**Background**

Small assembly and transfer machines pick up light parts where there is little room to back the tool away. Their builders need a miniature pneumatic gripper with two swinging jaws, in the 12 mm bore size. Each jaw folds fully aside, so the tool can move straight onto the part. Users fit their own fingers.

**Goals**

- Each jaw swings 90° from parallel to open, both together, and can close slightly past parallel.
- When open, the gripper itself reaches no more than 1 mm ahead of its body.
- Total grip is 32 N at 7 bar, 20 mm from the pivots, with the jaws parallel. Payload is 0.16 kg, held by friction.
- A full swing takes about 0.06 s at 7 bar with 10 g fingers up to 65 mm long, without separate speed controls.
- The pair of jaws withstands 47 N along the fingers and 1.1 N m about any axis.
- Life is five million cycles.

**Constraints**

- Size with jaws parallel: at most 72 × 35 × 25 mm. Mass: at most 100 g.
- Supply: dry filtered air, 3 to 7 bar, from the host's four-way valve. Surroundings: −35 to 80 °C.
- Broad face: four M3 threads on 19.05 × 9.5 mm, with a 3 mm dowel midway along each 9.5 mm side.
- Broad and rear faces: 24.8 × 14.5 mm pattern, M3 threads on one diagonal and 2.5 mm dowels on the other.
- Air: M5 side ports, or M3 ports in the rear face, 9 mm apart and 9.3 mm from the centre line.
- Position sensing: the user's 4 mm round magnetic switches.
- Fingers: two M3 threads 10 mm apart with a 2.5 mm dowel between them; parallel jaw faces 18 mm apart.
- Volume: 1,000 a year. This is a mid-priced product; cost matters, but after life and grip.

## Design

### What 12 mm of bore has to deliver

At 7 bar the piston pushes with 0.7 × π/4 × 12² = 79 N. With a 5 mm stem it pulls with 0.7 × π/4 × (12² − 5²) = 65 N. I allow 14 N for seal friction, which leaves 25.7 N of pull for each jaw. The grip asks for 16 N at 20 mm from each jaw, or 0.32 N m.

Two other cases matter. If only one finger touches the part, the whole pull goes into one jaw and its side thrust is unbalanced. And when the jaws fly open with long fingers, something must stop them. I estimate up to 1.65 kN of pull on the stem in that blow, still to be tested.

### Large torque only where the part is held

A rack between two pinions gives the same torque all the way. It would need a pinion radius of 0.32 N m / 25.7 N = 12.5 mm, and so a stroke of 12.5 × π/2 = 19.6 mm. That is 9.2 mm more than I need with a cam. The cylinder alone would take the closed length from 64 to 73 mm, over the 72 mm limit.

So the piston moves a fork with two pins, and each pin slides in a straight sloping slot in its jaw. The pins stand 4.7 mm inside the pivots. With the jaws parallel, each slot lies 15° off the stroke, and the pin sits 5.37 mm along the slot from the foot of the perpendicular from the pivot. The lever is 5.37 / sin 15° = 20.7 mm. It falls to 4.0 mm in mid swing and is 6.0 mm at 90° open. The stroke is 9.5 mm forward and 0.9 mm back from parallel.

With a friction of 0.1, the pin presses with 25.7 / (sin 15° + 0.1 cos 15°) = 72 N. That gives 72 × 5.37 = 0.39 N m a jaw, or 39 N of total grip. A slot at 30° would be gentler on the pins, but gives only about 27 N.

### Taking the side thrust beside the cams

One jaw alone can push the fork sideways with 65.4 / tan 15°, or about 245 N. A bush round the stem would take this more than 7 mm behind the pins. At two stem diameters long it would add 8.9 mm to the body, which also breaks the length limit.

Instead the fork's ground sides run on the walls of its pocket. They bear on about 20 mm², so the pressure is about 12 MPa. Play is 0.018 mm a side after coating. The stem has twice that in its hole, so the thrust stays off it.

### Jaws that fold behind the front face

The pivots are 23 mm apart and 8 mm behind the front face. When open, the gripping faces lie 5.5 mm behind that face. The fork comes 0.1 mm ahead of it, and the jaw lobes 0.6 mm.

The jaws are 16MnCr5, with an arm of 5.7 × 5.92 mm. The lobe with its slot is case-hardened; the arm stays soft for the finger threads. Under 0.55 N m a jaw, the section at a finger screw sees about 550 / 15 = 37 MPa.

The slot is 0.1 mm wider than the pin, because a hardened slot this narrow is hard to grind to a close fit. All of that play lies on the flank that opens, so the gripping position is not affected. The stroke runs 3.6° past 90° at the open end, to make up for this play and for the tolerances.

The pins are ground 100Cr6: 2.97 mm at the pivots and 2.47 mm in the fork. In the blow at the open stop a drive pin may carry 0.85 kN across the 6.1 mm fork gap. Its bending stress is then 850 × 6.1 / 8 / 1.48 = 440 MPa. This returns at every opening, so the pin's fatigue over five million cycles has yet to be worked out, at mid-gap and at the edge of its flat.

### Stopping the jaws without bumpers

Both stops are metal. Opening ends when the piston's nose meets the bore's floor; closing ends when the fork meets its pocket floor. The air is throttled inside the body, through 0.5 mm at the rear and 0.4 mm at the front. The front hole holds back the exhaust as the jaws open.

The blow pulls on stem and screw and presses on the piston. The piston screw is tightened to 1.2 N m, which gives about 1.2 / (0.2 × 0.003) = 2.0 kN of preload, above the estimated 1.65 kN. But tightening by torque scatters by about a quarter, so a screw may hold only 1.5 kN and the joint can part in the blow. Before release, the blow must prove smaller or the preload be controlled more closely. The driver is 42CrMo4 with a hardened stem, which runs into the web through a 1 mm radius, and a rib 2 mm wide stiffens the web between the jaws.

The piston must also start again at 3 bar. Its nose is 8.6 mm across, so air on the ring outside it still gives 0.3 × π/4 × (12² − 8.6²) = 16.5 N, against roughly 12 N of seal friction.

### One block as cylinder, guide and mount

The body is 6061-T6, 30 × 47 × 20 mm, milled from bar and bored. A casting would need nearly every face machined anyway, and 1,000 a year would hardly pay for the die. Hard anodising gives the bore and guides a wear surface, so there is no liner. The two switch slots leave 1.3 mm of wall to the 12 mm bore, but only 0.5 mm at the circlip's groove.

Piston, magnet washer and cap are turned from the same alloy, which lets the magnet's field through to the switches. Wiper covers are moulded in TPU and close the slot behind the jaws. The label is die-cut PET.

### Bought parts and air paths

I buy four nitrile O-rings, a 10 × 7 × 1.5 mm ring magnet, a DIN 472 13 × 1 circlip and the screws. The rear port opens the jaws and the front port closes them. Set screws plug the M3 rear ports; for manifold use they come out and the user plugs the side ports. Nothing inside is electric, so there are no cables.

### Assembly from both ends

The rod seal goes in from the rear and the wiper covers from the sides. Driver, jaws and drive pins are joined outside the body and enter from the front as one group. The pivot pins drop in from the mounting face onto ledges and are locked on their flats by set screws. Piston, magnet, washer and screw follow from the rear, then the cap and circlip.

For service, the seals come out at the rear. Small holes under the pins let them be pushed out, but a gripper mounted by its broad face must first leave its plate.

### Check against the brief

- **Swing:** met by calculation. The stop lies at 93.6°; 0.9° of cam play leaves 92.7° when something holds the jaw back. At their limits the stop takes 0.14 mm of that, the pin fits 0.06 mm, the slot's flank 0.04 mm and the places of the holes 0.03 mm. Together that is 0.27 mm at 6 mm from the pivot, or 2.6°, which leaves 90.1°. A stroke of 9.2 mm would leave 89.9° before these tolerances and about 87° after them. At the opposite limits a jaw can fly open to about 96°, and the fingers need room for that. Closing passes parallel by about half a degree at the tolerance limits.
- **Reach ahead when open:** met, 0.6 mm against 1 mm.
- **Grip:** met when greased, 39 N at a friction of 0.1 and 32.6 N at 0.17. Run dry, at 0.24, it falls to about 28 N and misses. The cams must be regreased before that, at an interval set by the life test.
- **Payload:** met. 32 N × 0.2 / 4 = 1.6 N, or 0.16 kg.
- **Swing time:** to be tested; I estimate 0.05 to 0.06 s.
- **Static loads:** held about the pivots only with the jaws parallel and at 7 bar, where 1.1 N m asks 53 N of the piston's 65 N. On open jaws, a closing moment above about 79 N × 6 mm = 0.47 N m pushes them back against the air. Holding 1.1 N m there would take 1.1 / 0.006 = 183 N, beyond a 12 mm bore. I ask the buyer: may the jaws give way there, and below 7 bar, if nothing breaks? The other directions are to be tested.
- **Life and temperature:** to be tested.
- **Size:** met, about 64 × 30 × 20 mm against 72 × 35 × 25 mm.
- **Mass:** met, 90 g allowed for. By volume the body has about 47 g, the jaws 18 g, the driver 9 g and the rest 7 g, so 81 g against 100 g.
- **Interfaces and supply:** mounting, fingers and ports met in their places: 19.05 × 9.5 and 24.8 × 14.5 mm, finger threads 10 mm apart, rear ports 9 mm apart. The body's dowel holes must be plugged during anodising, or the coat takes 0.025 mm of their fit. The switches fit their slots; whether they read the magnet reliably, and starting at 3 bar, are to be tested.
- **Cost:** not costed.

The weak spots are my trade-offs. Grip is strong only near parallel: in mid swing the lever is a fifth as long. The cam does not lock, so losing air loses the part. A pilot-operated check valve in the closing line, next to the gripper, must trap the air, with a hand vent for service; its holding time and its effect on the swing have to be tested. It belongs to the host's air line, so the model below doesn't have it, and the instructions tell the user to fit it. These tests, the drive pins' fatigue, the piston screw's preload, the greasing interval and the buyer's answer on the open jaws hold up the release. Side play lets a held part shift by 0.018 × cos 15° / 5.37 × 20 = 0.065 mm either way. Fingers over 10 g need external flow controls. The mouth between the jaws is open to dirt; two M2.5 threads allow a shield plate, which must clear the fork and the lobes.

design.py (build123d, millimetres) builds the pieces and their assembly, and ends with product, the parts list, where each made piece names the folder of its shop programs. Its other words: bodies: what moves as one, the first standing still; joins: how the copies of a body hold; joints: a tree, each at 0 in the pose drawn; flexible: thin and springy; stops: copies that meet at the end of a range; loops: pins that close a linkage; order: each copy with the way it comes from, and how far; show: about six seconds of the product at work; along: threaded on before the wire is fixed; yearly: how many are made in a year; spec: the ratings, loads, sizes and flows of such a product; drives: what moves each axis; tools: tool points with their payload; tolerances: datums, sizes and fits that matter, by piece.

FILE: design.py
"""Miniature 180 degree pneumatic angular gripper, 12 mm bore.

A double-acting piston moves a forked driver. Its two pins slide in sloping cam slots in the jaws:
the push swings the jaws wide open, the pull closes them. The jaws point to -y, the air ports to +x.
"""
import math

from build123d import *


# Threads: pitch and tap drill
THREADS = {1.6: (0.35, 1.25), 2.5: (0.45, 2.05), 3: (0.5, 2.5), 5: (0.8, 4.2)}
TAP_LEAD, TAP_RUN_OUT = 2.5, 2  # pitches that a tap goes past the full thread, and the drill past the tap
TAP_MOUTH = 0.2  # countersink at a thread, a side
HOLE_MOUTH, FINE_MOUTH = 0.2, 0.1  # lead-ins of plain holes, a side
REAM_STOCK, REAM_RUN_OUT = 0.1, 0.6  # a reamed hole is drilled so much smaller and deeper

# Body: y runs back from the front face, x and z from the bore's axis
COAT = 0.03  # bores and slots that guide are cut so much wider, for the hard anodising takes 0.025 of them
BODY_W, BODY_L, BODY_T = 30, 47, 20
BODY_EDGE, MOUTH_EDGE = 0.4, 0.3  # chamfers outside, and round slot and pocket
SLOT_W, SLOT_DEPTH, SEAT_R = 6 + COAT, 16, 0.75  # for the jaws, as deep as the wiper covers' seats at its ends
LEDGE_X, LEDGE_Y, SLOT_R = 11.5, 14.5, 0.5  # between the seats its floor stands higher and stops the covers
POCKET_W, POCKET_H, POCKET_Z = 18.6 + COAT, 11, 0.5  # its side walls guide the fork and take the cams' side thrust
GUIDE_DEPTH = 18
WELL_W, WELL_R, POCKET_DEPTH = 14, 2.5, 20  # the pocket's deeper middle, for the fork's web
RELIEF_D, RELIEF_UP = 4, 9.2  # in the pocket's corners
PIVOT_X, PIVOT_Y = 11.5, 8
PIVOT_D = 3  # not 2.5: the smallest bore that can be ground in the hardened jaw
PIVOT_SUNK = (0.1, 0.5)  # right and left pin, under the mounting face; at its limits the right one is flush
WIPER_X, WIPER_Y, WIPER_HOLE = 13, 13.7, 2.9
SENSOR_D, SENSOR_X, SENSOR_Z, SENSOR_GAP = 4.1, 4.4, -8.3, 3  # C-slots for 4 mm round magnetic switches

# Cylinder
BORE_D = 12
BORE_FLOOR = 24.3
ROD_D, ROD_MOUTH = 5, 0.8  # the countersink clears the radius at the stem's root
STROKE_OPEN, STROKE_SHUT = 9.5, 0.9  # each way from parallel jaws
CAP_BORE, CAP_MOUTH = 13, 0.6  # in the rear face
CAP_SEAT, SEAL_LEAD = 43.95, 0.3  # shoulder for the cap, and the seals' 30 degree lead-in
RING_GROOVE_D, RING_GROOVE_W, RING_Y = 13.6, 1.1, 45.9  # DIN 472 groove for a 13 mm bore, and its outer flank
SMALL_GROOVE_W, SMALL_GROOVE_DEPTH = 1.3, 0.8  # for O-rings of 1 mm cord that lie still
LARGE_GROOVE_W, ROD_GROOVE_D, PISTON_GROOVE_D = 1.9, 7.6, 9.4  # for those of 1.5 mm that slide, squeezed 12%
LIP_L, ROD_LIP_D, PILOT_LIP_D = 0.5, 6.6, 5.6  # rod seal and stem seal are pushed straight in over a low lip

# Air: M5 x 0.8 side ports to ISO 16030, M3 manifold ports in the rear face
PORT_THREAD, PORT_MOUTH, PORT_Z = 5, 0.4, 4.5
PORT_OPEN_Y, PORT_CLOSE_Y = 39.2, 22.8
PORT_THREAD_DEPTH = 4.5  # of full thread
FEED_Z, FEED_L = 4, 3.2  # a throttle from each port to the bore brakes the stroke
FEED_D = (0.5, 0.4)  # rear and front; the front one holds back the exhaust as the jaws open
FEED_SHIFT, FEED_SLOPE = 1.4, 10  # the front one leans back, to come out behind the bore's floor
MANIFOLD_X = 9.3  # the O-rings that seal these ports lie in the host's plate
MANIFOLD_THREAD_DEPTH, MANIFOLD_PAST = 3.8, 1  # each passage ends so far short of its port's axis

# Mounting: M3 threads and H7 dowel holes
MOUNT_Y, MOUNT_ACROSS, MOUNT_ALONG, MOUNT_DOWEL = 27, 19.05, 9.5, 3  # main pattern, broad face
DIAGONAL_Y, DIAGONAL_ACROSS, DIAGONAL_ALONG, DIAGONAL_DOWEL = 27.3, 24.8, 14.5, 2.5  # second pattern, broad and rear face
MOUNT_THREAD = 3
MOUNT_DEPTH, MOUNT_DOWEL_DEPTH, DIAGONAL_DOWEL_DEPTH = 5.5, 6, 4
PLATE_THREAD, PLATE_Z = 2.5, 7.7
PLATE_DEPTH = 5
PIVOT_SCREW, PIVOT_SCREW_Z = 3, 7.2
PIVOT_SCREW_DEPTH = 7.4

# Jaw: about its pivot, x outward, y back
GRIP_GAP, JAW_REACH, JAW_T, JAW_EDGE = 18, 25.2, 5.92, 0.25
HEEL_R, LOBE_R, ROOT_R = 3.2, 8.6, 1.1
FINGER_Y, FINGER_PITCH, FINGER_THREAD, FINGER_MOUTH = -17.4, 5, 3, 0.3
FINGER_DOWEL = 2.52  # a slip fit for a 2.5 m6 dowel, from an oversize reamer
CAM_LEVER, CAM_BACK, CAM_SLOPE = 4.7, 4.3, 15  # drive pin from the pivot, and the slot's angle to the stroke
CAM_INNER, CAM_OUTER = 2.45, 0.9  # the slot's inner end and the nose's middle, from the pin with the jaws parallel
CAM_PAST = 0.2  # the slot runs so far past the nose's middle, so the pin never meets its end
CAM_PLAY = 0.1  # all on the flank that opens; the hardened slot is too narrow to be ground to a close fit
NOSE_R, WAIST_R = 2.6, 2.1
JAW_OPEN, JAW_SHUT = 90, -1.5
JAW_LAG, JAW_SPARE = 3.7, 0.7  # the stroke runs further by the cam's play and the tolerances when opening, and the pins' play when closing

# Driver: about the middle of its two pins
GUIDE_PLAY, GUIDE_L, GUIDE_LEAD = 0.03, 4.5, 1.3  # the fork's ground sides; 0.018 of play a side is left in the coated pocket
FORK_PLAY, FORK_GAP, FORK_EDGE, FORK_ROOT = 0.1, 6.1, 0.7, 0.5
FORK_NOSE, FORK_THROAT = 2.9, 5.3
RIB_W, RIB_H, RIB_R = 2, 1.5, 1.5  # a rib from leg to leg, between the jaws' noses, stiffens the web over the stem
WEB_D, BLANK_D = 13, 21.6  # the web is turned down to pass between the jaws' heels
STEM_D, STEM_LEAD = 4.93, 0.2  # the stem has twice the fork's play, so the side thrust stays off it
NECK_D, NECK_R = 4.6, 1  # the grinding wheel's relief is round, for the stem's root takes the jaws' blow at the open stop
STEM_THREAD, STEM_THREAD_DEPTH = 3, 4.6
DRIVE_D, DRIVE_SCREW, DRIVE_SCREW_DEPTH = 2.5, 1.6, 2.1

# Pins: each is taken by its flat, dropped onto a ledge in its hole and turned square by its screw
PIN_PLAY, PIN_EDGE = 0.03, 0.3
PIVOT_FLAT, DRIVE_FLAT = 1.25, 0.9  # from the axis
PIVOT_PIN_L, PIVOT_FLAT_AT, PIVOT_FLAT_W = 18.9, 2.5, 3.6
DRIVE_PIN_L, DRIVE_SUNK, DRIVE_FLAT_W = 10.3, 0.1, 2.6

# Piston, magnet and washer
PISTON_D, PISTON_NOSE_D, PISTON_NOSE_L, PISTON_LAND = 11.8, 8.6, 0.6, 0.8  # only its seal touches the bore
PILOT_D, PILOT_DEPTH = 4.96, 3
RECESS_D, RECESS_DEPTH, SCREW_HOLE = 7, 0.3, 3.2
MAGNET_D, MAGNET_BORE, MAGNET_T, MAGNET_EDGE, MAGNET_PLAY = 10, 7, 1.5, 0.2, 0.2
WASHER_D, WASHER_T, HUB_D, HEAD_SEAT_D = 11, 0.8, 6.8, 6.9
TURNED_EDGE = 0.15

# Cap
CAP_PLAY, CAP_FLANGE, CAP_SEAL_AT = 0.1, 0.8, 1.15
CAP_GAP = 0.3  # the washer stops so far short of it, so the air reaches the whole piston
BOSS_D, BOSS_H = 4.8, 0.4

# Wiper cover and label
WIPER_OUT, WIPER_IN, WIPER_FRONT, WIPER_R, WIPER_EDGE = 1.7, 2.4, 2, 0.8, 0.25  # from its pegs
WIPER_DRAFT, WIPER_CORNER, WIPER_PLAY, PEG_D, PEG_H, PEG_LEAD = 1, 0.8, 0.2, 2.8, 0.6, 0.35
LABEL_L, LABEL_H, LABEL_R, LABEL_T, LABEL_Y = 26, 16, 2, 0.1, 32

# Standard parts
RING_T, RING_LUG, RING_BACK, RING_EYE, RING_GAP, RING_TURN = 1, 3.6, 1.8, 1.5, 2.4, -97  # DIN 472 13 x 1
PISTON_RING, ROD_RING, STEM_RING, CAP_RING = (9, 1.5), (4.8, 1.5), (4.7, 1), (10, 1)  # nitrile O-rings, bore and cord
PIVOT_SCREW_L, DRIVE_SCREW_L, PISTON_SCREW_L, PISTON_SCREW_HEAD = 4, 2, 8, 6.72
PLUG_L, PLUG_SUNK = 3, 0.8
SET_SCREW_KEYS, PISTON_SCREW_KEY = {1.6: 0.7, 3: 1.5}, 2

# Worked out from the sizes above
SIDES = (1, -1)
DRIVE_X, DRIVE_Y = PIVOT_X - CAM_LEVER, PIVOT_Y + CAM_BACK
CAM_WAY = Vector(-math.sin(math.radians(CAM_SLOPE)), math.cos(math.radians(CAM_SLOPE)))
CAM_W, CAM_GRIP = DRIVE_D - PIN_PLAY + CAM_PLAY, CAM_WAY.rotate(Axis.Z, -90)  # the slot's width, and the way to the flank that grips
CAM_ENDS = [Vector(-CAM_LEVER, CAM_BACK) - CAM_GRIP * CAM_PLAY / 2 + CAM_WAY * along for along in (-CAM_INNER, CAM_OUTER)]
JAW_INNER = GRIP_GAP / 2 - PIVOT_X
FORK_W, FORK_H, FORK_BACK = POCKET_W - 2 * GUIDE_PLAY, POCKET_H - 2 * FORK_PLAY, POCKET_DEPTH - DRIVE_Y - STROKE_SHUT
FORK_TOP = POCKET_Z + FORK_H / 2
NECK_W = NECK_R + math.sqrt(NECK_R ** 2 - (NECK_R - (STEM_D - NECK_D) / 2) ** 2)
DRIVE_SCREW_Z = (FORK_TOP + FORK_GAP / 2) / 2
PIVOT_PIN = (PIVOT_D, PIVOT_PIN_L, PIVOT_FLAT, PIVOT_FLAT_AT, PIVOT_FLAT_W)
DRIVE_PIN = (DRIVE_D, DRIVE_PIN_L, DRIVE_FLAT, DRIVE_FLAT_W / 2, DRIVE_FLAT_W)
CYLINDER_D, ROD_HOLE = BORE_D + COAT, ROD_D + COAT
ROD_SEAL_Y, STEM_SEAL_AT = BORE_FLOOR - LIP_L - LARGE_GROOVE_W / 2, LIP_L + SMALL_GROOVE_W / 2
STEM_GROOVE_D, CAP_GROOVE_D = STEM_D + 2 * SMALL_GROOVE_DEPTH, BORE_D - 2 * SMALL_GROOVE_DEPTH
PISTON_L = PISTON_NOSE_L + 2 * PISTON_LAND + LARGE_GROOVE_W
PISTON_SEAL_AT = PISTON_NOSE_L + PISTON_LAND + LARGE_GROOVE_W / 2
PISTON_Y = BORE_FLOOR + STROKE_OPEN
STEM_END = PISTON_Y + PILOT_DEPTH - DRIVE_Y
HUB_L = RECESS_DEPTH + MAGNET_T + MAGNET_PLAY
WASHER_Y = PISTON_Y + PISTON_L - RECESS_DEPTH
CAP_Y = WASHER_Y + HUB_L + WASHER_T + STROKE_SHUT + CAP_GAP
CAP_L = RING_Y - RING_T - CAP_Y

TOP_FACE = Plane.XY.offset(BODY_T / 2)
BOTTOM_FACE = Plane((0, 0, -BODY_T / 2), (1, 0, 0), (0, 0, -1))
FRONT_FACE = Plane.XZ
REAR_FACE = Plane((0, BODY_L, 0), (1, 0, 0), (0, 1, 0))
PORT_FACE = Plane.YZ.offset(BODY_W / 2)
LABEL_FACE = Plane((-BODY_W / 2, 0, 0), (0, 1, 0), (-1, 0, 0))

MOUNT_TAPS = [(s * MOUNT_ACROSS / 2, MOUNT_Y + s * t * MOUNT_ALONG / 2, 0) for s in SIDES for t in SIDES]
MOUNT_DOWELS = [(s * MOUNT_ACROSS / 2, MOUNT_Y, 0) for s in SIDES]
DIAGONAL_TAPS = [(s * DIAGONAL_ACROSS / 2, DIAGONAL_Y + s * DIAGONAL_ALONG / 2, 0) for s in SIDES]
DIAGONAL_DOWELS = [(s * DIAGONAL_ACROSS / 2, DIAGONAL_Y - s * DIAGONAL_ALONG / 2, 0) for s in SIDES]
REAR_TAPS = [(s * DIAGONAL_ACROSS / 2, 0, -s * DIAGONAL_ALONG / 2) for s in SIDES]
REAR_DOWELS = [(s * DIAGONAL_ACROSS / 2, 0, s * DIAGONAL_ALONG / 2) for s in SIDES]
PIVOTS = [(s * PIVOT_X, PIVOT_Y, 0) for s in SIDES]
WIPER_HOLES = [(s * WIPER_X, WIPER_Y, 0) for s in SIDES]
PIVOT_SCREWS = [(s * PIVOT_X, 0, s * PIVOT_SCREW_Z) for s in SIDES]
PLATE_TAPS = [(0, 0, s * PLATE_Z) for s in SIDES]
RELIEF_X = (POCKET_W - RELIEF_D) / 2
RELIEFS = [(s * RELIEF_X, 0, POCKET_Z + s * t * RELIEF_UP / 2) for s in SIDES for t in SIDES]
SENSOR_SLOTS = [(s * SENSOR_X, 0, SENSOR_Z) for s in SIDES]
PORTS = [(0, PORT_OPEN_Y, PORT_Z), (0, PORT_CLOSE_Y, -PORT_Z)]
PORT_DEPTH = PORT_THREAD_DEPTH + (TAP_LEAD + TAP_RUN_OUT) * THREADS[PORT_THREAD][0]
FEEDS = [(Vector(BODY_W / 2 - PORT_DEPTH, y, z), Vector(-1, 0, 0).rotate(Axis.Z, -slope))  # each from its port's floor, and its way
         for y, z, slope in ((PORT_OPEN_Y, FEED_Z, 0), (PORT_CLOSE_Y + FEED_SHIFT, -FEED_Z, FEED_SLOPE))]
MANIFOLDS = [((MANIFOLD_X, 0, z), BODY_L - y - MANIFOLD_PAST) for _, y, z in PORTS]
FINGER_TAPS = [(0, FINGER_Y + s * FINGER_PITCH, 0) for s in SIDES]
DRIVE_PINS = [(s * DRIVE_X, 0, 0) for s in SIDES]
DRIVE_SCREWS = [(s * DRIVE_X, 0, DRIVE_SCREW_Z) for s in SIDES]


def on(face, points):
    """Places on a face, square over the given points of the piece."""
    spots = [face.to_local_coords(Vector(p)) for p in points]
    return Locations(*[face.location * Pos(p.X, p.Y) for p in spots])


def tap_depth(d, depth):
    """Where the tap's tip ends, for a full thread of that depth."""
    return depth + TAP_LEAD * THREADS[d][0]


def drilled_depth(d, depth):
    return tap_depth(d, depth) + TAP_RUN_OUT * THREADS[d][0]


def sunk(face, points, d, depth, mouth):
    """Holes with a 90 degree countersink."""
    with on(face, points):
        CounterSinkHole(d / 2, d / 2 + mouth, depth, 90)


def tapped(face, points, d, depth, drilled=None, mouth=TAP_MOUTH):
    """Blind threads, with the tap drill's hole under them."""
    sunk(face, points, d, tap_depth(d, depth), mouth)
    with on(face, points):
        Hole(THREADS[d][1] / 2, drilled or drilled_depth(d, depth))


def reamed(face, points, d, depth, mouth=HOLE_MOUTH):
    """Blind H7 dowel holes, with the drill's hole under them."""
    sunk(face, points, d, depth, mouth)
    with on(face, points):
        Hole((d - REAM_STOCK) / 2, depth + REAM_RUN_OUT)


def knock_out(d):
    """The hole under a pin's ledge, through which it is pushed out again."""
    return d - 2 * PIN_EDGE


def lead(size):
    """Length of a 30 degree lead-in."""
    return size / math.tan(math.radians(30))


def body_outline():
    with BuildSketch() as outline:
        Rectangle(BODY_W, BODY_L, align=(Align.CENTER, Align.MIN))
        chamfer(outline.vertices(), BODY_EDGE)
    return outline.sketch


def make_body():
    outline = body_outline()
    with BuildPart() as body:
        extrude(outline, amount=BODY_T / 2, both=True)
        chamfer(body.edges().group_by(Axis.Z)[0] + body.edges().group_by(Axis.Z)[-1], BODY_EDGE)

        # Rod hole, the lip and groove for its seal, cylinder and cap seat
        with BuildSketch():
            with BuildLine():
                Polyline((0, POCKET_DEPTH), (ROD_HOLE / 2 + ROD_MOUTH, POCKET_DEPTH), (ROD_HOLE / 2, POCKET_DEPTH + ROD_MOUTH),
                         (ROD_HOLE / 2, ROD_SEAL_Y), (ROD_LIP_D / 2, ROD_SEAL_Y), (ROD_LIP_D / 2, BORE_FLOOR - SEAL_LEAD),
                         (ROD_LIP_D / 2 + SEAL_LEAD, BORE_FLOOR), (CYLINDER_D / 2, BORE_FLOOR), (CYLINDER_D / 2, CAP_SEAT - lead(SEAL_LEAD)),
                         (BORE_D / 2 + SEAL_LEAD, CAP_SEAT), (CAP_BORE / 2, CAP_SEAT), (CAP_BORE / 2, BODY_L - CAP_MOUTH),
                         (CAP_BORE / 2 + CAP_MOUTH, BODY_L), (0, BODY_L), close=True)
            make_face()
            with Locations((0, ROD_SEAL_Y)):
                Rectangle(ROD_GROOVE_D / 2, LARGE_GROOVE_W, align=(Align.MIN, Align.CENTER))
            with Locations((0, RING_Y)):
                Rectangle(RING_GROOVE_D / 2, RING_GROOVE_W, align=(Align.MIN, Align.MAX))
        revolve(axis=Axis.Y, mode=Mode.SUBTRACT)

        # Jaw slot with a seat for a wiper cover at each end, chamfered at the front and at both sides
        with BuildSketch(Plane.YZ):
            RectangleRounded(2 * LEDGE_Y, SLOT_W, SLOT_R)
        extrude(amount=BODY_W / 2, both=True, mode=Mode.SUBTRACT)
        for side in (PORT_FACE, LABEL_FACE):
            for grow, depth, taper in ((0, BODY_W / 2 - LEDGE_X, 0), (MOUTH_EDGE, MOUTH_EDGE, 45)):
                with BuildSketch(side):
                    RectangleRounded(2 * (SLOT_DEPTH + grow), SLOT_W + 2 * grow, SEAT_R + grow)
                extrude(amount=-depth, taper=taper, mode=Mode.SUBTRACT)
        with BuildSketch(FRONT_FACE):
            Rectangle(2 * BODY_W, SLOT_W + 2 * MOUTH_EDGE)
        extrude(amount=-MOUTH_EDGE, taper=45, mode=Mode.SUBTRACT)

        # Pocket for the fork: each side wall runs out into a relief in both corners
        for grow, depth, taper in ((0, GUIDE_DEPTH, 0), (MOUTH_EDGE, MOUTH_EDGE, 45)):
            with BuildSketch(FRONT_FACE):
                with Locations((0, POCKET_Z)):
                    Rectangle(2 * RELIEF_X, POCKET_H + 2 * grow)
            extrude(amount=-depth, taper=taper, mode=Mode.SUBTRACT)
            with BuildSketch(FRONT_FACE):
                with Locations(*[(s * RELIEF_X, POCKET_Z) for s in SIDES]):
                    SlotCenterToCenter(RELIEF_UP, RELIEF_D + 2 * grow, rotation=90)
            extrude(amount=-depth, taper=taper, mode=Mode.SUBTRACT)
        with BuildSketch(FRONT_FACE):
            with Locations((0, POCKET_Z)):
                RectangleRounded(WELL_W, POCKET_H, WELL_R)
        extrude(amount=-POCKET_DEPTH, mode=Mode.SUBTRACT)

        # Sensor slots
        for end in (FRONT_FACE, REAR_FACE):
            sunk(end, SENSOR_SLOTS, SENSOR_D, BODY_L / 2, HOLE_MOUTH)
        with BuildSketch(FRONT_FACE):
            with Locations(*[(x, z) for x, _, z in SENSOR_SLOTS]):
                Rectangle(SENSOR_GAP, SENSOR_D, align=(Align.CENTER, Align.MAX))
        extrude(amount=-BODY_L, mode=Mode.SUBTRACT)

        # Pivots with their locking screws, holes for the wipers' pegs, threads for the shield plate
        for pivot, under in zip(PIVOTS, PIVOT_SUNK):
            sunk(TOP_FACE, [pivot], PIVOT_D, under + PIVOT_PIN_L, FINE_MOUTH)
        sunk(BOTTOM_FACE, PIVOTS, knock_out(PIVOT_D), BODY_T / 2, FINE_MOUTH)
        for face in (TOP_FACE, BOTTOM_FACE):
            sunk(face, WIPER_HOLES, WIPER_HOLE, BODY_T / 2, FINE_MOUTH)
        tapped(FRONT_FACE, PIVOT_SCREWS, PIVOT_SCREW, PIVOT_SCREW_DEPTH)
        tapped(FRONT_FACE, PLATE_TAPS, PLATE_THREAD, PLATE_DEPTH)

        # Mounting patterns
        tapped(TOP_FACE, MOUNT_TAPS + DIAGONAL_TAPS, MOUNT_THREAD, MOUNT_DEPTH)
        reamed(TOP_FACE, MOUNT_DOWELS, MOUNT_DOWEL, MOUNT_DOWEL_DEPTH, FINE_MOUTH)
        reamed(TOP_FACE, DIAGONAL_DOWELS, DIAGONAL_DOWEL, DIAGONAL_DOWEL_DEPTH)
        tapped(REAR_FACE, REAR_TAPS, MOUNT_THREAD, MOUNT_DEPTH)
        reamed(REAR_FACE, REAR_DOWELS, DIAGONAL_DOWEL, DIAGONAL_DOWEL_DEPTH)

        # Air ports, their throttles to the bore, and the manifold passages
        tapped(PORT_FACE, PORTS, PORT_THREAD, PORT_THREAD_DEPTH, mouth=PORT_MOUTH)
        for (start, way), d in zip(FEEDS, FEED_D):
            with BuildSketch(Plane(start, z_dir=way)):
                Circle(d / 2)
            extrude(amount=FEED_L, both=True, mode=Mode.SUBTRACT)
        for at, depth in MANIFOLDS:
            tapped(REAR_FACE, [at], MOUNT_THREAD, MANIFOLD_THREAD_DEPTH, depth)
    return body.part


def jaw_outline():
    """Arm, lobe, the nose round the end of the cam slot, and the heel."""
    nose = CAM_ENDS[1]
    flank = nose.normalized().rotate(Axis.Z, math.degrees(math.acos((LOBE_R - NOSE_R) / nose.length)))
    beside = nose.dot(CAM_GRIP) + NOSE_R
    waist = CAM_GRIP * beside + CAM_WAY * math.sqrt(HEEL_R ** 2 - beside ** 2)
    root = Vector(JAW_INNER, -math.sqrt(LOBE_R ** 2 - JAW_INNER ** 2))
    with BuildSketch() as outline:
        with BuildLine():
            Polyline((HEEL_R, 0), (HEEL_R, -JAW_REACH), (JAW_INNER, -JAW_REACH), root)
            RadiusArc(root, flank * LOBE_R, LOBE_R)
            Line(flank * LOBE_R, nose + flank * NOSE_R)
            RadiusArc(nose + flank * NOSE_R, nose + CAM_GRIP * NOSE_R, NOSE_R)
            Line(nose + CAM_GRIP * NOSE_R, waist)
            RadiusArc(waist, (HEEL_R, 0), HEEL_R)
        make_face()
        fillet(outline.vertices().sort_by_distance(root)[0], ROOT_R)
        fillet(outline.vertices().sort_by_distance(waist)[0], WAIST_R)
        chamfer(outline.vertices().group_by(Axis.Y)[0], JAW_EDGE)
    return outline.sketch


def make_jaw():
    outline = jaw_outline()
    with BuildPart() as jaw:
        extrude(outline, amount=JAW_T / 2, both=True)
        chamfer(jaw.edges().group_by(Axis.Z)[0] + jaw.edges().group_by(Axis.Z)[-1], JAW_EDGE)
        with BuildSketch():
            slot_end = CAM_ENDS[1] + CAM_WAY * CAM_PAST
            SlotCenterPoint((CAM_ENDS[0] + slot_end) / 2, slot_end, CAM_W)
        extrude(amount=JAW_T / 2, both=True, mode=Mode.SUBTRACT)
        for s in SIDES:
            sunk(Plane((0, 0, s * JAW_T / 2), (1, 0, 0), (0, 0, s)), [(0, 0, 0)], PIVOT_D, JAW_T, HOLE_MOUTH)
        # A finger is held by two screws and located by a dowel
        for s, x in ((1, HEEL_R), (-1, JAW_INNER)):
            face = Plane((x, 0, 0), (0, 1, 0), (s, 0, 0))
            sunk(face, FINGER_TAPS, FINGER_THREAD, HEEL_R - JAW_INNER, FINGER_MOUTH)
            sunk(face, [(0, FINGER_Y, 0)], FINGER_DOWEL, HEEL_R - JAW_INNER, FINGER_MOUTH)
    return jaw.part


def fork_section(stock=0):
    """stock: what is left on each side for grinding."""
    with BuildSketch(Plane.XZ) as section:
        with Locations((0, POCKET_Z)):
            Rectangle(FORK_W + 2 * stock, FORK_H)
        chamfer(section.vertices(), FORK_EDGE + stock)
    return section.sketch


def nose_pockets():
    """The room for the jaws' noses, on each side of the fork's rib."""
    with BuildPart() as pockets:
        with BuildSketch(Plane.XZ):
            with Locations(*[(s * (RIB_W + FORK_W) / 2, 0) for s in SIDES]):
                RectangleRounded(FORK_W, FORK_GAP, RIB_R)
        extrude(amount=-FORK_THROAT)
        fillet(pockets.edges().group_by(Axis.Y)[-1], FORK_ROOT)
    return pockets.part


def make_driver():
    section, pockets = fork_section(), nose_pockets()
    root, run_out = (NECK_D / 2 + NECK_R, FORK_BACK), (STEM_D / 2, FORK_BACK + NECK_W)
    with BuildPart() as driver:
        with BuildSketch():
            with BuildLine():
                Polyline(run_out, (STEM_D / 2, STEM_END - lead(STEM_LEAD)), (STEM_D / 2 - STEM_LEAD, STEM_END), (0, STEM_END),
                         (0, -FORK_NOSE), (BLANK_D / 2, -FORK_NOSE), (BLANK_D / 2, GUIDE_L - GUIDE_LEAD), (BLANK_D / 2 - GUIDE_LEAD, GUIDE_L),
                         (WEB_D / 2, GUIDE_L), (WEB_D / 2, FORK_BACK), root)
                RadiusArc(root, run_out, NECK_R)
            make_face()
        revolve(axis=Axis.Y)
        extrude(section, amount=STEM_END, both=True, mode=Mode.INTERSECT)
        with BuildSketch(Plane.YZ):
            RectangleRounded(2 * (FORK_THROAT - RIB_H), FORK_GAP, FORK_ROOT)
        extrude(amount=FORK_W, both=True, mode=Mode.SUBTRACT)
        add(pockets, mode=Mode.SUBTRACT)
        chamfer(driver.edges().group_by(Axis.Y)[0], TURNED_EDGE)
        tapped(Plane((0, STEM_END, 0), (1, 0, 0), (0, 1, 0)), [(0, 0, 0)], STEM_THREAD, STEM_THREAD_DEPTH, mouth=FINE_MOUTH)
        sunk(Plane.XY.offset(FORK_TOP), DRIVE_PINS, DRIVE_D, DRIVE_SUNK + DRIVE_PIN_L, HOLE_MOUTH)
        with on(Plane.XY.offset(FORK_TOP), DRIVE_PINS):
            Hole(knock_out(DRIVE_D) / 2, FORK_H)
        tapped(Plane.XZ.offset(FORK_NOSE), DRIVE_SCREWS, DRIVE_SCREW, DRIVE_SCREW_DEPTH, mouth=FINE_MOUTH)
    return driver.part


def flatted_pin(d, length, flat, flat_at, flat_w):
    """A ground pin from z = 0 down, with a flat toward -y for its locking screw."""
    with BuildPart() as pin:
        Cylinder((d - PIN_PLAY) / 2, length, align=(Align.CENTER, Align.CENTER, Align.MAX))
        chamfer(pin.edges().filter_by(GeomType.CIRCLE), PIN_EDGE)
        with Locations((0, -flat, -flat_at)):
            Box(d, d, flat_w, align=(Align.CENTER, Align.MAX, Align.CENTER), mode=Mode.SUBTRACT)
    return pin.part


def make_pivot_pin():
    return flatted_pin(*PIVOT_PIN)


def make_drive_pin():
    return flatted_pin(*DRIVE_PIN)


def make_piston():
    """Along z from its front face. Only the tip of its nose lies on the bore's floor, so the air can lift it off."""
    r, e = PISTON_D / 2, TURNED_EDGE
    with BuildPart() as piston:
        with BuildSketch(Plane.XZ):
            with BuildLine():
                Polyline((PILOT_LIP_D / 2 + SEAL_LEAD, 0), (PISTON_NOSE_D / 2, 0), (PISTON_NOSE_D / 2 + PISTON_NOSE_L, PISTON_NOSE_L),
                         (r - SEAL_LEAD, PISTON_NOSE_L), (r, PISTON_NOSE_L + SEAL_LEAD), (r, PISTON_L - e), (r - e, PISTON_L),
                         (RECESS_D / 2, PISTON_L), (RECESS_D / 2, PISTON_L - RECESS_DEPTH), (SCREW_HOLE / 2, PISTON_L - RECESS_DEPTH),
                         (SCREW_HOLE / 2, PILOT_DEPTH), (PILOT_D / 2, PILOT_DEPTH), (PILOT_D / 2, STEM_SEAL_AT),
                         (PILOT_LIP_D / 2, STEM_SEAL_AT), (PILOT_LIP_D / 2, SEAL_LEAD), close=True)
            make_face()
            with Locations((PISTON_GROOVE_D / 2, PISTON_SEAL_AT)):
                Rectangle(r, LARGE_GROOVE_W, align=(Align.MIN, Align.CENTER), mode=Mode.SUBTRACT)
            with Locations((0, STEM_SEAL_AT)):
                Rectangle(STEM_GROOVE_D / 2, SMALL_GROOVE_W, align=(Align.MIN, Align.CENTER), mode=Mode.SUBTRACT)
        revolve(axis=Axis.Z)
    return piston.part


def make_magnet_washer():
    """Along z from the end of its hub, which carries the magnet and pilots in the piston."""
    with BuildPart() as washer:
        with BuildSketch():
            Circle(HUB_D / 2)
        extrude(amount=HUB_L)
        with BuildSketch(Plane.XY.offset(HUB_L)):
            Circle(WASHER_D / 2)
        extrude(amount=WASHER_T)
        chamfer(washer.edges().group_by(Axis.Z)[0] + washer.edges().group_by(Axis.Z)[-1], TURNED_EDGE)
        with Locations((0, 0, HUB_L + WASHER_T)):
            CounterSinkHole(SCREW_HOLE / 2, HEAD_SEAT_D / 2, counter_sink_angle=90)
    return washer.part


def make_cap():
    """Along z from its inner face: a sealed spigot, the flange that the ring holds, and a boss."""
    r, rim = (BORE_D - CAP_PLAY) / 2, (CAP_BORE - CAP_PLAY) / 2
    with BuildPart() as cap:
        with BuildSketch(Plane.XZ):
            with BuildLine():
                Polyline((0, 0), (r - SEAL_LEAD, 0), (r, SEAL_LEAD), (r, CAP_L - CAP_FLANGE), (rim, CAP_L - CAP_FLANGE), (rim, CAP_L),
                         (BOSS_D / 2 + BOSS_H, CAP_L), (BOSS_D / 2, CAP_L + BOSS_H), (0, CAP_L + BOSS_H), close=True)
            make_face()
            with Locations((CAP_GROOVE_D / 2, CAP_SEAL_AT)):
                Rectangle(r, SMALL_GROOVE_W, align=(Align.MIN, Align.CENTER), mode=Mode.SUBTRACT)
        revolve(axis=Axis.Z)
    return cap.part


def make_wiper_cover():
    """About its pegs, x outward; the mould parts at x = 0."""
    back = SLOT_DEPTH - WIPER_Y
    with BuildPart() as wiper:
        with BuildSketch(Plane.YZ) as section:
            with Locations(((back - WIPER_FRONT) / 2, 0)):
                RectangleRounded(back + WIPER_FRONT, SLOT_W, WIPER_R)
        extrude(section.sketch, amount=WIPER_OUT, taper=WIPER_DRAFT)
        extrude(section.sketch, amount=-WIPER_IN, taper=WIPER_DRAFT)
        chamfer(wiper.edges().group_by(Axis.X)[-1], WIPER_EDGE)
        with Locations(Location((-WIPER_IN, -WIPER_FRONT, 0), (0, 0, 45))):
            Box(WIPER_CORNER * math.sqrt(2), WIPER_CORNER * math.sqrt(2), 2 * SLOT_W, mode=Mode.SUBTRACT)  # clears the jaw's waist
        with Locations((LEDGE_X - WIPER_X, LEDGE_Y - WIPER_Y - WIPER_PLAY, 0)):
            Box(WIPER_IN, back, 2 * SLOT_W, align=(Align.MAX, Align.MIN, Align.CENTER), mode=Mode.SUBTRACT)  # the step that stops on the ledge
        Cylinder(PEG_D / 2, SLOT_W + 2 * PEG_H)
        chamfer(wiper.edges().group_by(Axis.Z)[0] + wiper.edges().group_by(Axis.Z)[-1], PEG_LEAD)
    return wiper.part


def make_label():
    with BuildPart() as label:
        with BuildSketch():
            RectangleRounded(LABEL_L, LABEL_H, LABEL_R)
        extrude(amount=LABEL_T)
    return label.part


# Bought pieces
def make_magnet():
    with BuildPart() as magnet:
        with BuildSketch():
            Circle(MAGNET_D / 2)
            Circle(MAGNET_BORE / 2, mode=Mode.SUBTRACT)
        extrude(amount=MAGNET_T)
        chamfer(magnet.edges().filter_by(GeomType.CIRCLE), MAGNET_EDGE)
    return magnet.part


def make_retaining_ring():
    """Sprung into its groove, with the gap toward -y."""
    outer = RING_GROOVE_D / 2
    reach, across = outer - RING_LUG + RING_EYE, RING_GAP / 2 + RING_EYE
    eyes = [(s * across, -math.sqrt(reach ** 2 - across ** 2)) for s in SIDES]
    with BuildPart() as ring:
        with BuildSketch():
            Circle(outer)
            with Locations((0, -0.2 * RING_BACK)):
                Circle(outer - 0.8 * RING_BACK, mode=Mode.SUBTRACT)
            Polygon((0, 0), *[(2 * x, 2 * y) for x, y in eyes[::-1]], align=None, mode=Mode.SUBTRACT)
            with Locations(*eyes):
                Circle(RING_EYE)
            with Locations(*eyes):
                Circle(RING_EYE / 2, mode=Mode.SUBTRACT)
        extrude(amount=RING_T)
    return ring.part


def make_o_ring(size, inner, outer):
    """Lying midway between the two diameters that squeeze it."""
    _, cord = size
    with BuildPart() as ring:
        Torus((inner + outer) / 4, cord / 2)
    return ring.part


def hex_socket(key, depth):
    with BuildPart() as socket:
        with BuildSketch():
            RegularPolygon(key / 2, 6, major_radius=False)
        extrude(amount=-depth)
    return socket.part


def make_set_screw(d, length):
    """ISO 4026, flat point."""
    socket = hex_socket(SET_SCREW_KEYS[d], 0.39 * length)
    with BuildPart() as screw:
        Cylinder(d / 2, length, align=(Align.CENTER, Align.CENTER, Align.MAX))
        chamfer(screw.edges().sort_by(Axis.Z)[0], 0.12 * d)
        add(socket, mode=Mode.SUBTRACT)
    return screw.part


def make_countersunk_screw(d, length, head, key):
    """ISO 10642."""
    socket = hex_socket(key, 0.44 * d)
    with BuildPart() as screw:
        Cylinder(d / 2, length, align=(Align.CENTER, Align.CENTER, Align.MAX))
        chamfer(screw.edges().sort_by(Axis.Z)[0], 0.1 * d)
        Cone(d / 2, head / 2, (head - d) / 2, align=(Align.CENTER, Align.CENTER, Align.MAX))
        add(socket, mode=Mode.SUBTRACT)
    return screw.part


AXIS_Z = BODY_T / 2  # the gripper lies on its slotted face
BACKWARD, FORWARD = (-90, 0, 0), (90, 0, 0)  # turn a piece's z to the rear, or to the jaws


def at(x=0, y=0, z=0, turn=(0, 0, 0)):
    """A place measured from the bore's axis and the front face."""
    return Location((x, y, AXIS_Z + z), turn)


def hand(side):
    """The left-hand pieces are the right-hand ones, turned half round the bore."""
    return (0, 0 if side > 0 else 180, 0)

if __name__ == "__main__":
    jaw, pivot_pin, drive_pin, wiper = make_jaw(), make_pivot_pin(), make_drive_pin(), make_wiper_cover()
    pivot_screw = make_set_screw(PIVOT_SCREW, PIVOT_SCREW_L)
    drive_screw = make_set_screw(DRIVE_SCREW, DRIVE_SCREW_L)
    plug = make_set_screw(MOUNT_THREAD, PLUG_L)
    piston_screw = make_countersunk_screw(STEM_THREAD, PISTON_SCREW_L, PISTON_SCREW_HEAD, PISTON_SCREW_KEY)
    assembly = Compound(children=[
        at() * make_body(),  # Body-1
        *[at(s * PIVOT_X, PIVOT_Y, turn=hand(s)) * jaw for s in SIDES],  # Jaw
        *[at(s * PIVOT_X, PIVOT_Y, BODY_T / 2 - under - PIVOT_PIN_L * (1 - s) / 2, hand(s)) * pivot_pin for s, under in zip(SIDES, PIVOT_SUNK)],  # Pivot pin
        *[at(x, PIVOT_Y - PIVOT_FLAT - PIVOT_SCREW_L, z, FORWARD) * pivot_screw for x, _, z in PIVOT_SCREWS],  # Pivot screw
        *[at(s * WIPER_X, WIPER_Y, turn=hand(s)) * wiper for s in SIDES],  # Wiper cover
        at(y=DRIVE_Y) * make_driver(),  # Driver-1
        *[at(x, DRIVE_Y, FORK_TOP - DRIVE_SUNK) * drive_pin for x, _, _ in DRIVE_PINS],  # Drive pin
        *[at(x, DRIVE_Y - DRIVE_FLAT - DRIVE_SCREW_L, z, FORWARD) * drive_screw for x, _, z in DRIVE_SCREWS],  # Drive pin screw
        at(y=ROD_SEAL_Y, turn=BACKWARD) * make_o_ring(ROD_RING, STEM_D, ROD_GROOVE_D),  # Rod seal-1
        at(y=PISTON_Y, turn=BACKWARD) * make_piston(),  # Piston-1
        at(y=PISTON_Y + PISTON_SEAL_AT, turn=BACKWARD) * make_o_ring(PISTON_RING, PISTON_GROOVE_D, CYLINDER_D),  # Piston seal-1
        at(y=PISTON_Y + STEM_SEAL_AT, turn=BACKWARD) * make_o_ring(STEM_RING, STEM_D, STEM_GROOVE_D),  # Stem seal-1
        at(y=WASHER_Y + HUB_L - MAGNET_T, turn=BACKWARD) * make_magnet(),  # Ring magnet-1
        at(y=WASHER_Y, turn=BACKWARD) * make_magnet_washer(),  # Magnet washer-1
        at(y=WASHER_Y + HUB_L + WASHER_T - (HEAD_SEAT_D - PISTON_SCREW_HEAD) / 2, turn=BACKWARD) * piston_screw,  # Piston screw-1
        at(y=CAP_Y, turn=BACKWARD) * make_cap(),  # Cap-1
        at(y=CAP_Y + CAP_SEAL_AT, turn=BACKWARD) * make_o_ring(CAP_RING, CAP_GROOVE_D, CYLINDER_D),  # Cap seal-1
        at(y=RING_Y - RING_T, turn=(-90, 0, RING_TURN)) * make_retaining_ring(),  # Retaining ring-1
        *[at(x, BODY_L - PLUG_SUNK, z, BACKWARD) * plug for (x, _, z), _ in MANIFOLDS],  # Manifold plug
        at(-BODY_W / 2, LABEL_Y, turn=(0, -90, 90)) * make_label(),  # Label-1
    ])


def point(x=0, y=0, z=0):
    return [x, y, AXIS_Z + z]


def both(name):
    return [f"{name}-1", f"{name}-2"]


def held(band, *points):
    """Flat faces that lie within plus or minus band of their place."""
    return [{"at": p, "place": band} for p in points]


FRONT, REAR, UP, DOWN, RIGHT, LEFT = [0, -1, 0], [0, 1, 0], [0, 0, 1], [0, 0, -1], [1, 0, 0], [-1, 0, 0]
BAR, STROKE_TIME = 7, 0.06
PUSH = BAR / 10 * math.pi / 4 * BORE_D ** 2  # 79 N
PULL = BAR / 10 * math.pi / 4 * (BORE_D ** 2 - ROD_D ** 2)  # 65 N, which grips; the seals' friction takes 14 N of it at most
GRIP = 32  # N from both jaws together
GRIP_REACH = 20  # from the pivots to where that is rated
SWING_TORQUE = 80  # N mm at each jaw in mid swing, where the cam's lever is shortest
PAYLOAD = 0.16
AXIAL_LOAD, MOMENT = 47, 1.1  # static limits of the pair of jaws, N and N m
JAWS = (("right jaw", 1), ("left jaw", -1))

product = {
    "name": "180 degree pneumatic two-jaw angular gripper, 12 mm bore",
    "yearly": 1000,
    "pieces": {
        # The body's hard anodising is filled with PTFE. Cam slots, pivots and the fork's guides run in molybdenum grease
        "Body": {"folder": "body", "material": "aluminium 6061-T6", "finish": "#6f6c58 anodised aluminium"},
        "Jaw": {"folder": "jaw", "material": "case-hardening steel 16MnCr5", "finish": "#7d7b79 steel"},
        "Driver": {"folder": "driver", "material": "alloy steel 42CrMo4", "finish": "blackened steel"},
        "Pivot pin": {"folder": "pivot_pin", "material": "bearing steel 100Cr6", "finish": "steel"},
        "Drive pin": {"folder": "drive_pin", "material": "bearing steel 100Cr6", "finish": "steel"},
        "Piston": {"folder": "piston", "material": "aluminium 6061-T6", "finish": "#6f6c58 anodised aluminium"},
        "Magnet washer": {"folder": "magnet_washer", "material": "aluminium 6061-T6", "finish": "aluminium"},
        "Cap": {"folder": "cap", "material": "aluminium 6061-T6", "finish": "aluminium"},
        "Wiper cover": {"folder": "wiper_cover", "material": "TPU", "finish": "black plastic"},
        "Label": {"folder": "label", "material": "PET", "finish": "white plastic"},
        "Ring magnet": {"bought": f"ring magnet {MAGNET_D} x {MAGNET_BORE} x {MAGNET_T}, magnetised along, neodymium N35H", "material": "neodymium magnet", "finish": "nickel", "grams": 0.45},
        "Retaining ring": {"bought": "bore circlip DIN 472 13 x 1, groove 13.6 x 1.1", "material": "spring steel", "finish": "blackened spring steel", "grams": 0.45, "flexible": True},
        # Greased low-temperature nitrile, self-lubricating where it slides; the rings are drawn unsqueezed
        "Piston seal": {"bought": "ORING %gx%g" % PISTON_RING, "material": "rubber NBR"},
        "Stem seal": {"bought": "ORING %gx%g" % STEM_RING, "material": "rubber NBR"},
        "Rod seal": {"bought": "ORING %gx%g" % ROD_RING, "material": "rubber NBR"},
        "Cap seal": {"bought": "ORING %gx%g" % CAP_RING, "material": "rubber NBR"},
        # The piston screw is tightened to 1.2 N m, for the jaws' blow at the open stop pulls on it
        "Piston screw": {"bought": f"ISO10642 M{STEM_THREAD}x{PISTON_SCREW_L}", "finish": "blackened steel"},
        "Pivot screw": {"bought": f"ISO4026 M{PIVOT_SCREW}x{PIVOT_SCREW_L}", "finish": "blackened steel"},
        "Drive pin screw": {"bought": f"ISO4026 M{DRIVE_SCREW}x{DRIVE_SCREW_L}", "finish": "blackened steel"},
        "Manifold plug": {"bought": f"ISO4026 M{MOUNT_THREAD}x{PLUG_L}, pre-coated with thread sealant", "finish": "blackened steel"},
    },
    "bodies": {
        "body": ["Body-1"],
        "piston": ["Driver-1", *both("Drive pin"), *both("Drive pin screw"), "Piston-1", "Piston seal-1", "Stem seal-1",
                   "Ring magnet-1", "Magnet washer-1", "Piston screw-1"],
        "right jaw": ["Jaw-1"],
        "left jaw": ["Jaw-2"],
    },
    # Cap and magnet are shut in
    "joins": [*[[wiper, "Body-1", "snap"] for wiper in both("Wiper cover")], ["Label-1", "Body-1", "glue"]],
    "joints": [
        {"name": "piston", "type": "slide", "on": "body", "moves": "piston", "at": point(y=ROD_SEAL_Y), "axis": FRONT, "range": [-STROKE_SHUT, STROKE_OPEN]},
        *[{"name": jaw, "type": "hinge", "on": "body", "moves": jaw, "at": point(s * PIVOT_X, PIVOT_Y), "axis": [0, 0, s], "range": [JAW_SHUT - JAW_SPARE, JAW_OPEN + JAW_LAG]} for jaw, s in JAWS],
    ],
    "loops": [{"between": [jaw, "piston"], "type": "slot", "at": point(s * DRIVE_X, DRIVE_Y), "axis": UP, "along": [s * CAM_WAY.X, CAM_WAY.Y, 0]} for jaw, s in JAWS],
    "stops": [{"joint": "piston", "at": STROKE_OPEN, "between": ["Piston-1", "Body-1"]},
              {"joint": "piston", "at": -STROKE_SHUT, "between": ["Driver-1", "Body-1"]}],
    # Supply: dry air at 3 to 7 bar from the host's 4/2 valve. The rear port opens the jaws, the front port closes them.
    # The user fits a pilot-operated check valve with a hand vent in the closing line, next to the gripper, for the cam doesn't lock.
    # The throttles let the jaws swing in 0.05 to 0.06 s; fingers over 10 g want flow controls as well, for both stops are metal.
    # For manifold use the two plugs come out, and the user plugs the side ports instead.
    # There is nothing electric: the user's switches slide into the sensor slots and read the ring magnet.
    # rated is the pull and peak the push, both at 7 bar and before friction
    "drives": [{"joint": "piston", "by": ["Body-1", "Piston-1"], "rated": round(PULL), "peak": round(PUSH),
                "speed": round((STROKE_OPEN + STROKE_SHUT) / STROKE_TIME), "brake": False}],
    "tools": [{"on": "Jaw-1", "at": point(GRIP_GAP / 2, PIVOT_Y + FINGER_Y), "payload_kg": PAYLOAD}],
    "order": [
        {"put": ["Body-1"]},
        {"put": ["Rod seal-1"], "from": REAR, "travel": 30},
        {"put": ["Wiper cover-1"], "from": RIGHT, "travel": 8},
        {"put": ["Wiper cover-2"], "from": LEFT, "travel": 8},
        {"group": "jaw set", "steps": [
            {"put": ["Driver-1"]},
            {"put": ["Jaw-1"], "from": FRONT, "travel": 12},
            {"put": ["Jaw-2"], "from": FRONT, "travel": 12},
            {"put": both("Drive pin"), "from": UP, "travel": 14},
            {"put": both("Drive pin screw"), "from": FRONT, "travel": 14}]},
        {"put": ["@jaw set"], "from": FRONT, "travel": 40},
        {"put": ["Pivot pin-1"], "from": UP, "travel": 24},
        {"put": ["Pivot pin-2"], "from": UP, "travel": 24},
        {"put": both("Pivot screw"), "from": FRONT, "travel": 28},
        {"group": "piston set", "steps": [
            {"put": ["Piston-1"]},
            {"put": ["Stem seal-1"], "from": FRONT, "travel": 6},
            {"put": ["Piston seal-1"], "from": FRONT, "travel": 8}]},
        {"put": ["@piston set"], "from": REAR, "travel": 20},
        {"group": "magnet set", "steps": [
            {"put": ["Magnet washer-1"]},
            {"put": ["Ring magnet-1"], "from": FRONT, "travel": 6}]},
        {"put": ["@magnet set"], "from": REAR, "travel": 14},
        {"put": ["Piston screw-1"], "from": REAR, "travel": 18},
        {"group": "cap set", "steps": [
            {"put": ["Cap-1"]},
            {"put": ["Cap seal-1"], "from": FRONT, "travel": 6}]},
        {"put": ["@cap set"], "from": REAR, "travel": 10},
        {"put": ["Retaining ring-1"], "from": REAR, "travel": 6},
        {"put": both("Manifold plug"), "from": REAR, "travel": 8},
        {"put": ["Label-1"], "from": LEFT, "travel": 8},
    ],
    "show": [{"move": {"piston": STROKE_OPEN}, "seconds": 1.5}, {"move": {"piston": 0}, "seconds": 1.5},
             {"move": {"piston": STROKE_OPEN}, "seconds": 1}, {"move": {"piston": -STROKE_SHUT}, "seconds": 1.5}, {"move": {"piston": 0}, "seconds": 0.5}],
    # Sizes hold before the coat. Each fork is ground to the measured width of its coated pocket, with 0.03 to 0.04 of play in all.
    # At the limits of flanks, pins, holes and stops the jaws still open to 90 degrees and close half a degree past parallel.
    "tolerances": {
        "Body": {"general": "ISO 2768-mK", "datums": [[0, MOUNT_Y, BODY_T / 2], [0, PISTON_Y, CYLINDER_D / 2], [0, BODY_L, PLATE_Z + 1]],
                 "features": [{"at": [0, PISTON_Y, CYLINDER_D / 2], "size": "H8", "ra": 0.4},
                              {"at": [0, POCKET_DEPTH + 2 * ROD_MOUTH, ROD_HOLE / 2], "size": "H7", "position": 0.02, "ra": 0.8},
                              {"at": [0, ROD_SEAL_Y, ROD_GROOVE_D / 2], "size": "H9"},
                              {"at": [0, (CAP_SEAT + RING_Y - RING_GROOVE_W) / 2, CAP_BORE / 2], "size": "H9"},
                              {"at": [0, RING_Y - RING_GROOVE_W / 2, RING_GROOVE_D / 2], "size": "H11"},
                              *[{"at": [x, y, SLOT_W], "d": PIVOT_D, "size": "H7", "position": 0.03} for x, y, _ in PIVOTS],
                              *[{"at": [x, y, PLATE_Z], "d": d, "size": "H7", "position": 0.03}
                                for d, holes in ((MOUNT_DOWEL, MOUNT_DOWELS), (DIAGONAL_DOWEL, DIAGONAL_DOWELS)) for x, y, _ in holes],
                              *[{"at": [x, BODY_L - DIAGONAL_DOWEL_DEPTH / 2, z], "d": DIAGONAL_DOWEL, "size": "H7", "position": 0.03} for x, _, z in REAR_DOWELS],
                              *held(0.02, *[[PIVOT_X, PIVOT_Y / 2, s * SLOT_W / 2] for s in SIDES], *[[s * POCKET_W / 2, PIVOT_Y, DRIVE_SCREW_Z] for s in SIDES]),
                              *held(0.04, *[[0, PIVOT_Y, POCKET_Z + s * POCKET_H / 2] for s in SIDES]),
                              *held(0.05, [PIVOT_X + (PIVOT_D - PIN_EDGE) / 2, PIVOT_Y, BODY_T / 2 - PIVOT_SUNK[0] - PIVOT_PIN_L]),
                              {"at": list(FEEDS[1][0] + FEEDS[1][1] * FEED_L / 2), "d": FEED_D[1], "size": [0, 0.025]},
                              *held(0.05, [ROD_D, POCKET_DEPTH, 0], [PISTON_NOSE_D / 2, BORE_FLOOR, 0],
                                    [CAP_BORE / 2 - 0.1, CAP_SEAT, 0], [RING_GROOVE_D / 2 - 0.1, RING_Y, 0])]},
        "Jaw": {"general": "ISO 2768-mK", "datums": [[0, -LOBE_R, JAW_T / 2], [PIVOT_D / 2, 0, 0], [JAW_INNER, FINGER_Y + FINGER_PITCH / 2, 0]],
                "features": [{"at": [PIVOT_D / 2, 0, 0], "size": "H6", "ra": 0.4}, *held(0.01, [0, -LOBE_R, -JAW_T / 2]),
                             *held(0.04, *[list(Vector(-CAM_LEVER, CAM_BACK) + CAM_GRIP * ((DRIVE_D - PIN_PLAY) / 2 - across)) for across in (0, CAM_W)]),
                             {"at": [0, FINGER_Y, 0], "d": FINGER_DOWEL, "size": [-0.01, 0.03], "position": 0.05}]},
        "Driver": {"general": "ISO 2768-mK", "datums": [[0, STEM_END / 2, STEM_D / 2], [ROD_D, FORK_BACK, 0], [0, 0, FORK_TOP]],
                   "features": [{"at": [0, STEM_END / 2, STEM_D / 2], "size": "h6", "ra": 0.4},
                                *[{"at": [x, y, -FORK_GAP / 2 - 0.5], "d": DRIVE_D, "size": "H9", "position": 0.03} for x, y, _ in DRIVE_PINS],
                                *held(0.005, *[[s * FORK_W / 2, 0, DRIVE_SCREW_Z] for s in SIDES]),
                                *held(0.04, *[[0, 0, s * FORK_GAP / 2] for s in SIDES], *[[0, 0, POCKET_Z + s * FORK_H / 2] for s in SIDES]),
                                *held(0.05, *[[s * (RIB_W + RIB_R), FORK_THROAT, 0] for s in SIDES], [STEM_D / 2 - 2 * STEM_LEAD, STEM_END, 0])]},
        **{name: {"general": "ISO 2768-mK", "datums": [[0, (d - PIN_PLAY) / 2, -length / 2], [0, 0, -length]],
                  "features": [{"at": [0, (d - PIN_PLAY) / 2, -length / 2], "size": "h6", "ra": 0.4}, *held(0.05, [0, 0, 0])]}
           for name, (d, length, *_) in (("Pivot pin", PIVOT_PIN), ("Drive pin", DRIVE_PIN))},
        "Piston": {"general": "ISO 2768-mK", "datums": [[PILOT_D / 2 - 0.5, 0, PILOT_DEPTH], [PILOT_D / 2, 0, PILOT_DEPTH - 0.5]],
                   "features": [{"at": [PILOT_D / 2, 0, PILOT_DEPTH - 0.5], "size": "H8"},
                                {"at": [PISTON_D / 2, 0, PISTON_L - PISTON_LAND / 2], "size": "h8", "position": 0.03},
                                {"at": [PISTON_GROOVE_D / 2, 0, PISTON_SEAL_AT], "size": "h9"},
                                {"at": [STEM_GROOVE_D / 2, 0, STEM_SEAL_AT], "size": "H9"},
                                {"at": [RECESS_D / 2, 0, PISTON_L - RECESS_DEPTH / 2], "size": "H11"},
                                *held(0.03, [PISTON_NOSE_D / 2 - 0.4, 0, 0]),
                                *held(0.05, [HUB_D / 2 - 0.5, 0, PISTON_L - RECESS_DEPTH], [MAGNET_D / 2, 0, PISTON_L])]},
        "Magnet washer": {"general": "ISO 2768-mK", "datums": [[HUB_D / 2 - 0.5, 0, 0], [HUB_D / 2, 0, HUB_L / 2]],
                          "features": [{"at": [HUB_D / 2, 0, HUB_L / 2], "size": "h11"},
                                       *held(0.05, [MAGNET_D / 2, 0, HUB_L], [MAGNET_D / 2, 0, HUB_L + WASHER_T])]},
        "Cap": {"general": "ISO 2768-mK", "datums": [[BORE_D / 2 - 1, 0, CAP_L], [(BORE_D - CAP_PLAY) / 2, 0, CAP_L - CAP_FLANGE - 0.4]],
                "features": [{"at": [(BORE_D - CAP_PLAY) / 2, 0, CAP_L - CAP_FLANGE - 0.4], "size": "h9"},
                             {"at": [(CAP_BORE - CAP_PLAY) / 2, 0, CAP_L - CAP_FLANGE / 2], "size": "h9"},
                             {"at": [CAP_GROOVE_D / 2, 0, CAP_SEAL_AT], "size": "h9"},
                             *held(0.05, [BORE_D / 2 + SEAL_LEAD, 0, CAP_L - CAP_FLANGE], [0, 0, 0])]},
    },
    "spec": {
        "grams": 90,
        "size": [BODY_W, BODY_L + JAW_REACH - PIVOT_Y, BODY_T],
        "celsius": [-35, 80],
        "mates": [["Body-1", "M5"], ["Body-1", "M3"], ["Jaw-1", "M3"]],
        # Each jaw has half the pull. It swings with little torque; the cam gives the rated grip from parallel to shut
        "work": [{"drive": "piston", "by": "fluid", "out": jaw, "travel": travel, "newtons": torque, "rated": round(PULL / 2, 1)}
                 for jaw, _ in JAWS for travel, torque in ((JAW_OPEN - JAW_SHUT, SWING_TORQUE), (-JAW_SHUT, GRIP * GRIP_REACH / 2))],
        "loads": [{"in": "Body-1", "bar": BAR},
                  *[{"on": jaw, "newtons": AXIAL_LOAD / 2, "way": FRONT, "at": point(s * PIVOT_X, PIVOT_Y + FINGER_Y)} for jaw, s in zip(both("Jaw"), SIDES)],
                  *[{"joint": jaw, "newton_metres": MOMENT / 2} for jaw, _ in JAWS]],
        "flows": [{"of": "air", "bar": BAR, "bore": d, "in": point(BODY_W / 2 - 1, y, z), "out": point(PISTON_D / 2 - 0.4, room)}
                  for (_, y, z), d, room in zip(PORTS, FEED_D, (CAP_Y - CAP_GAP / 2, BORE_FLOOR + PISTON_NOSE_L / 2))],
    },
}
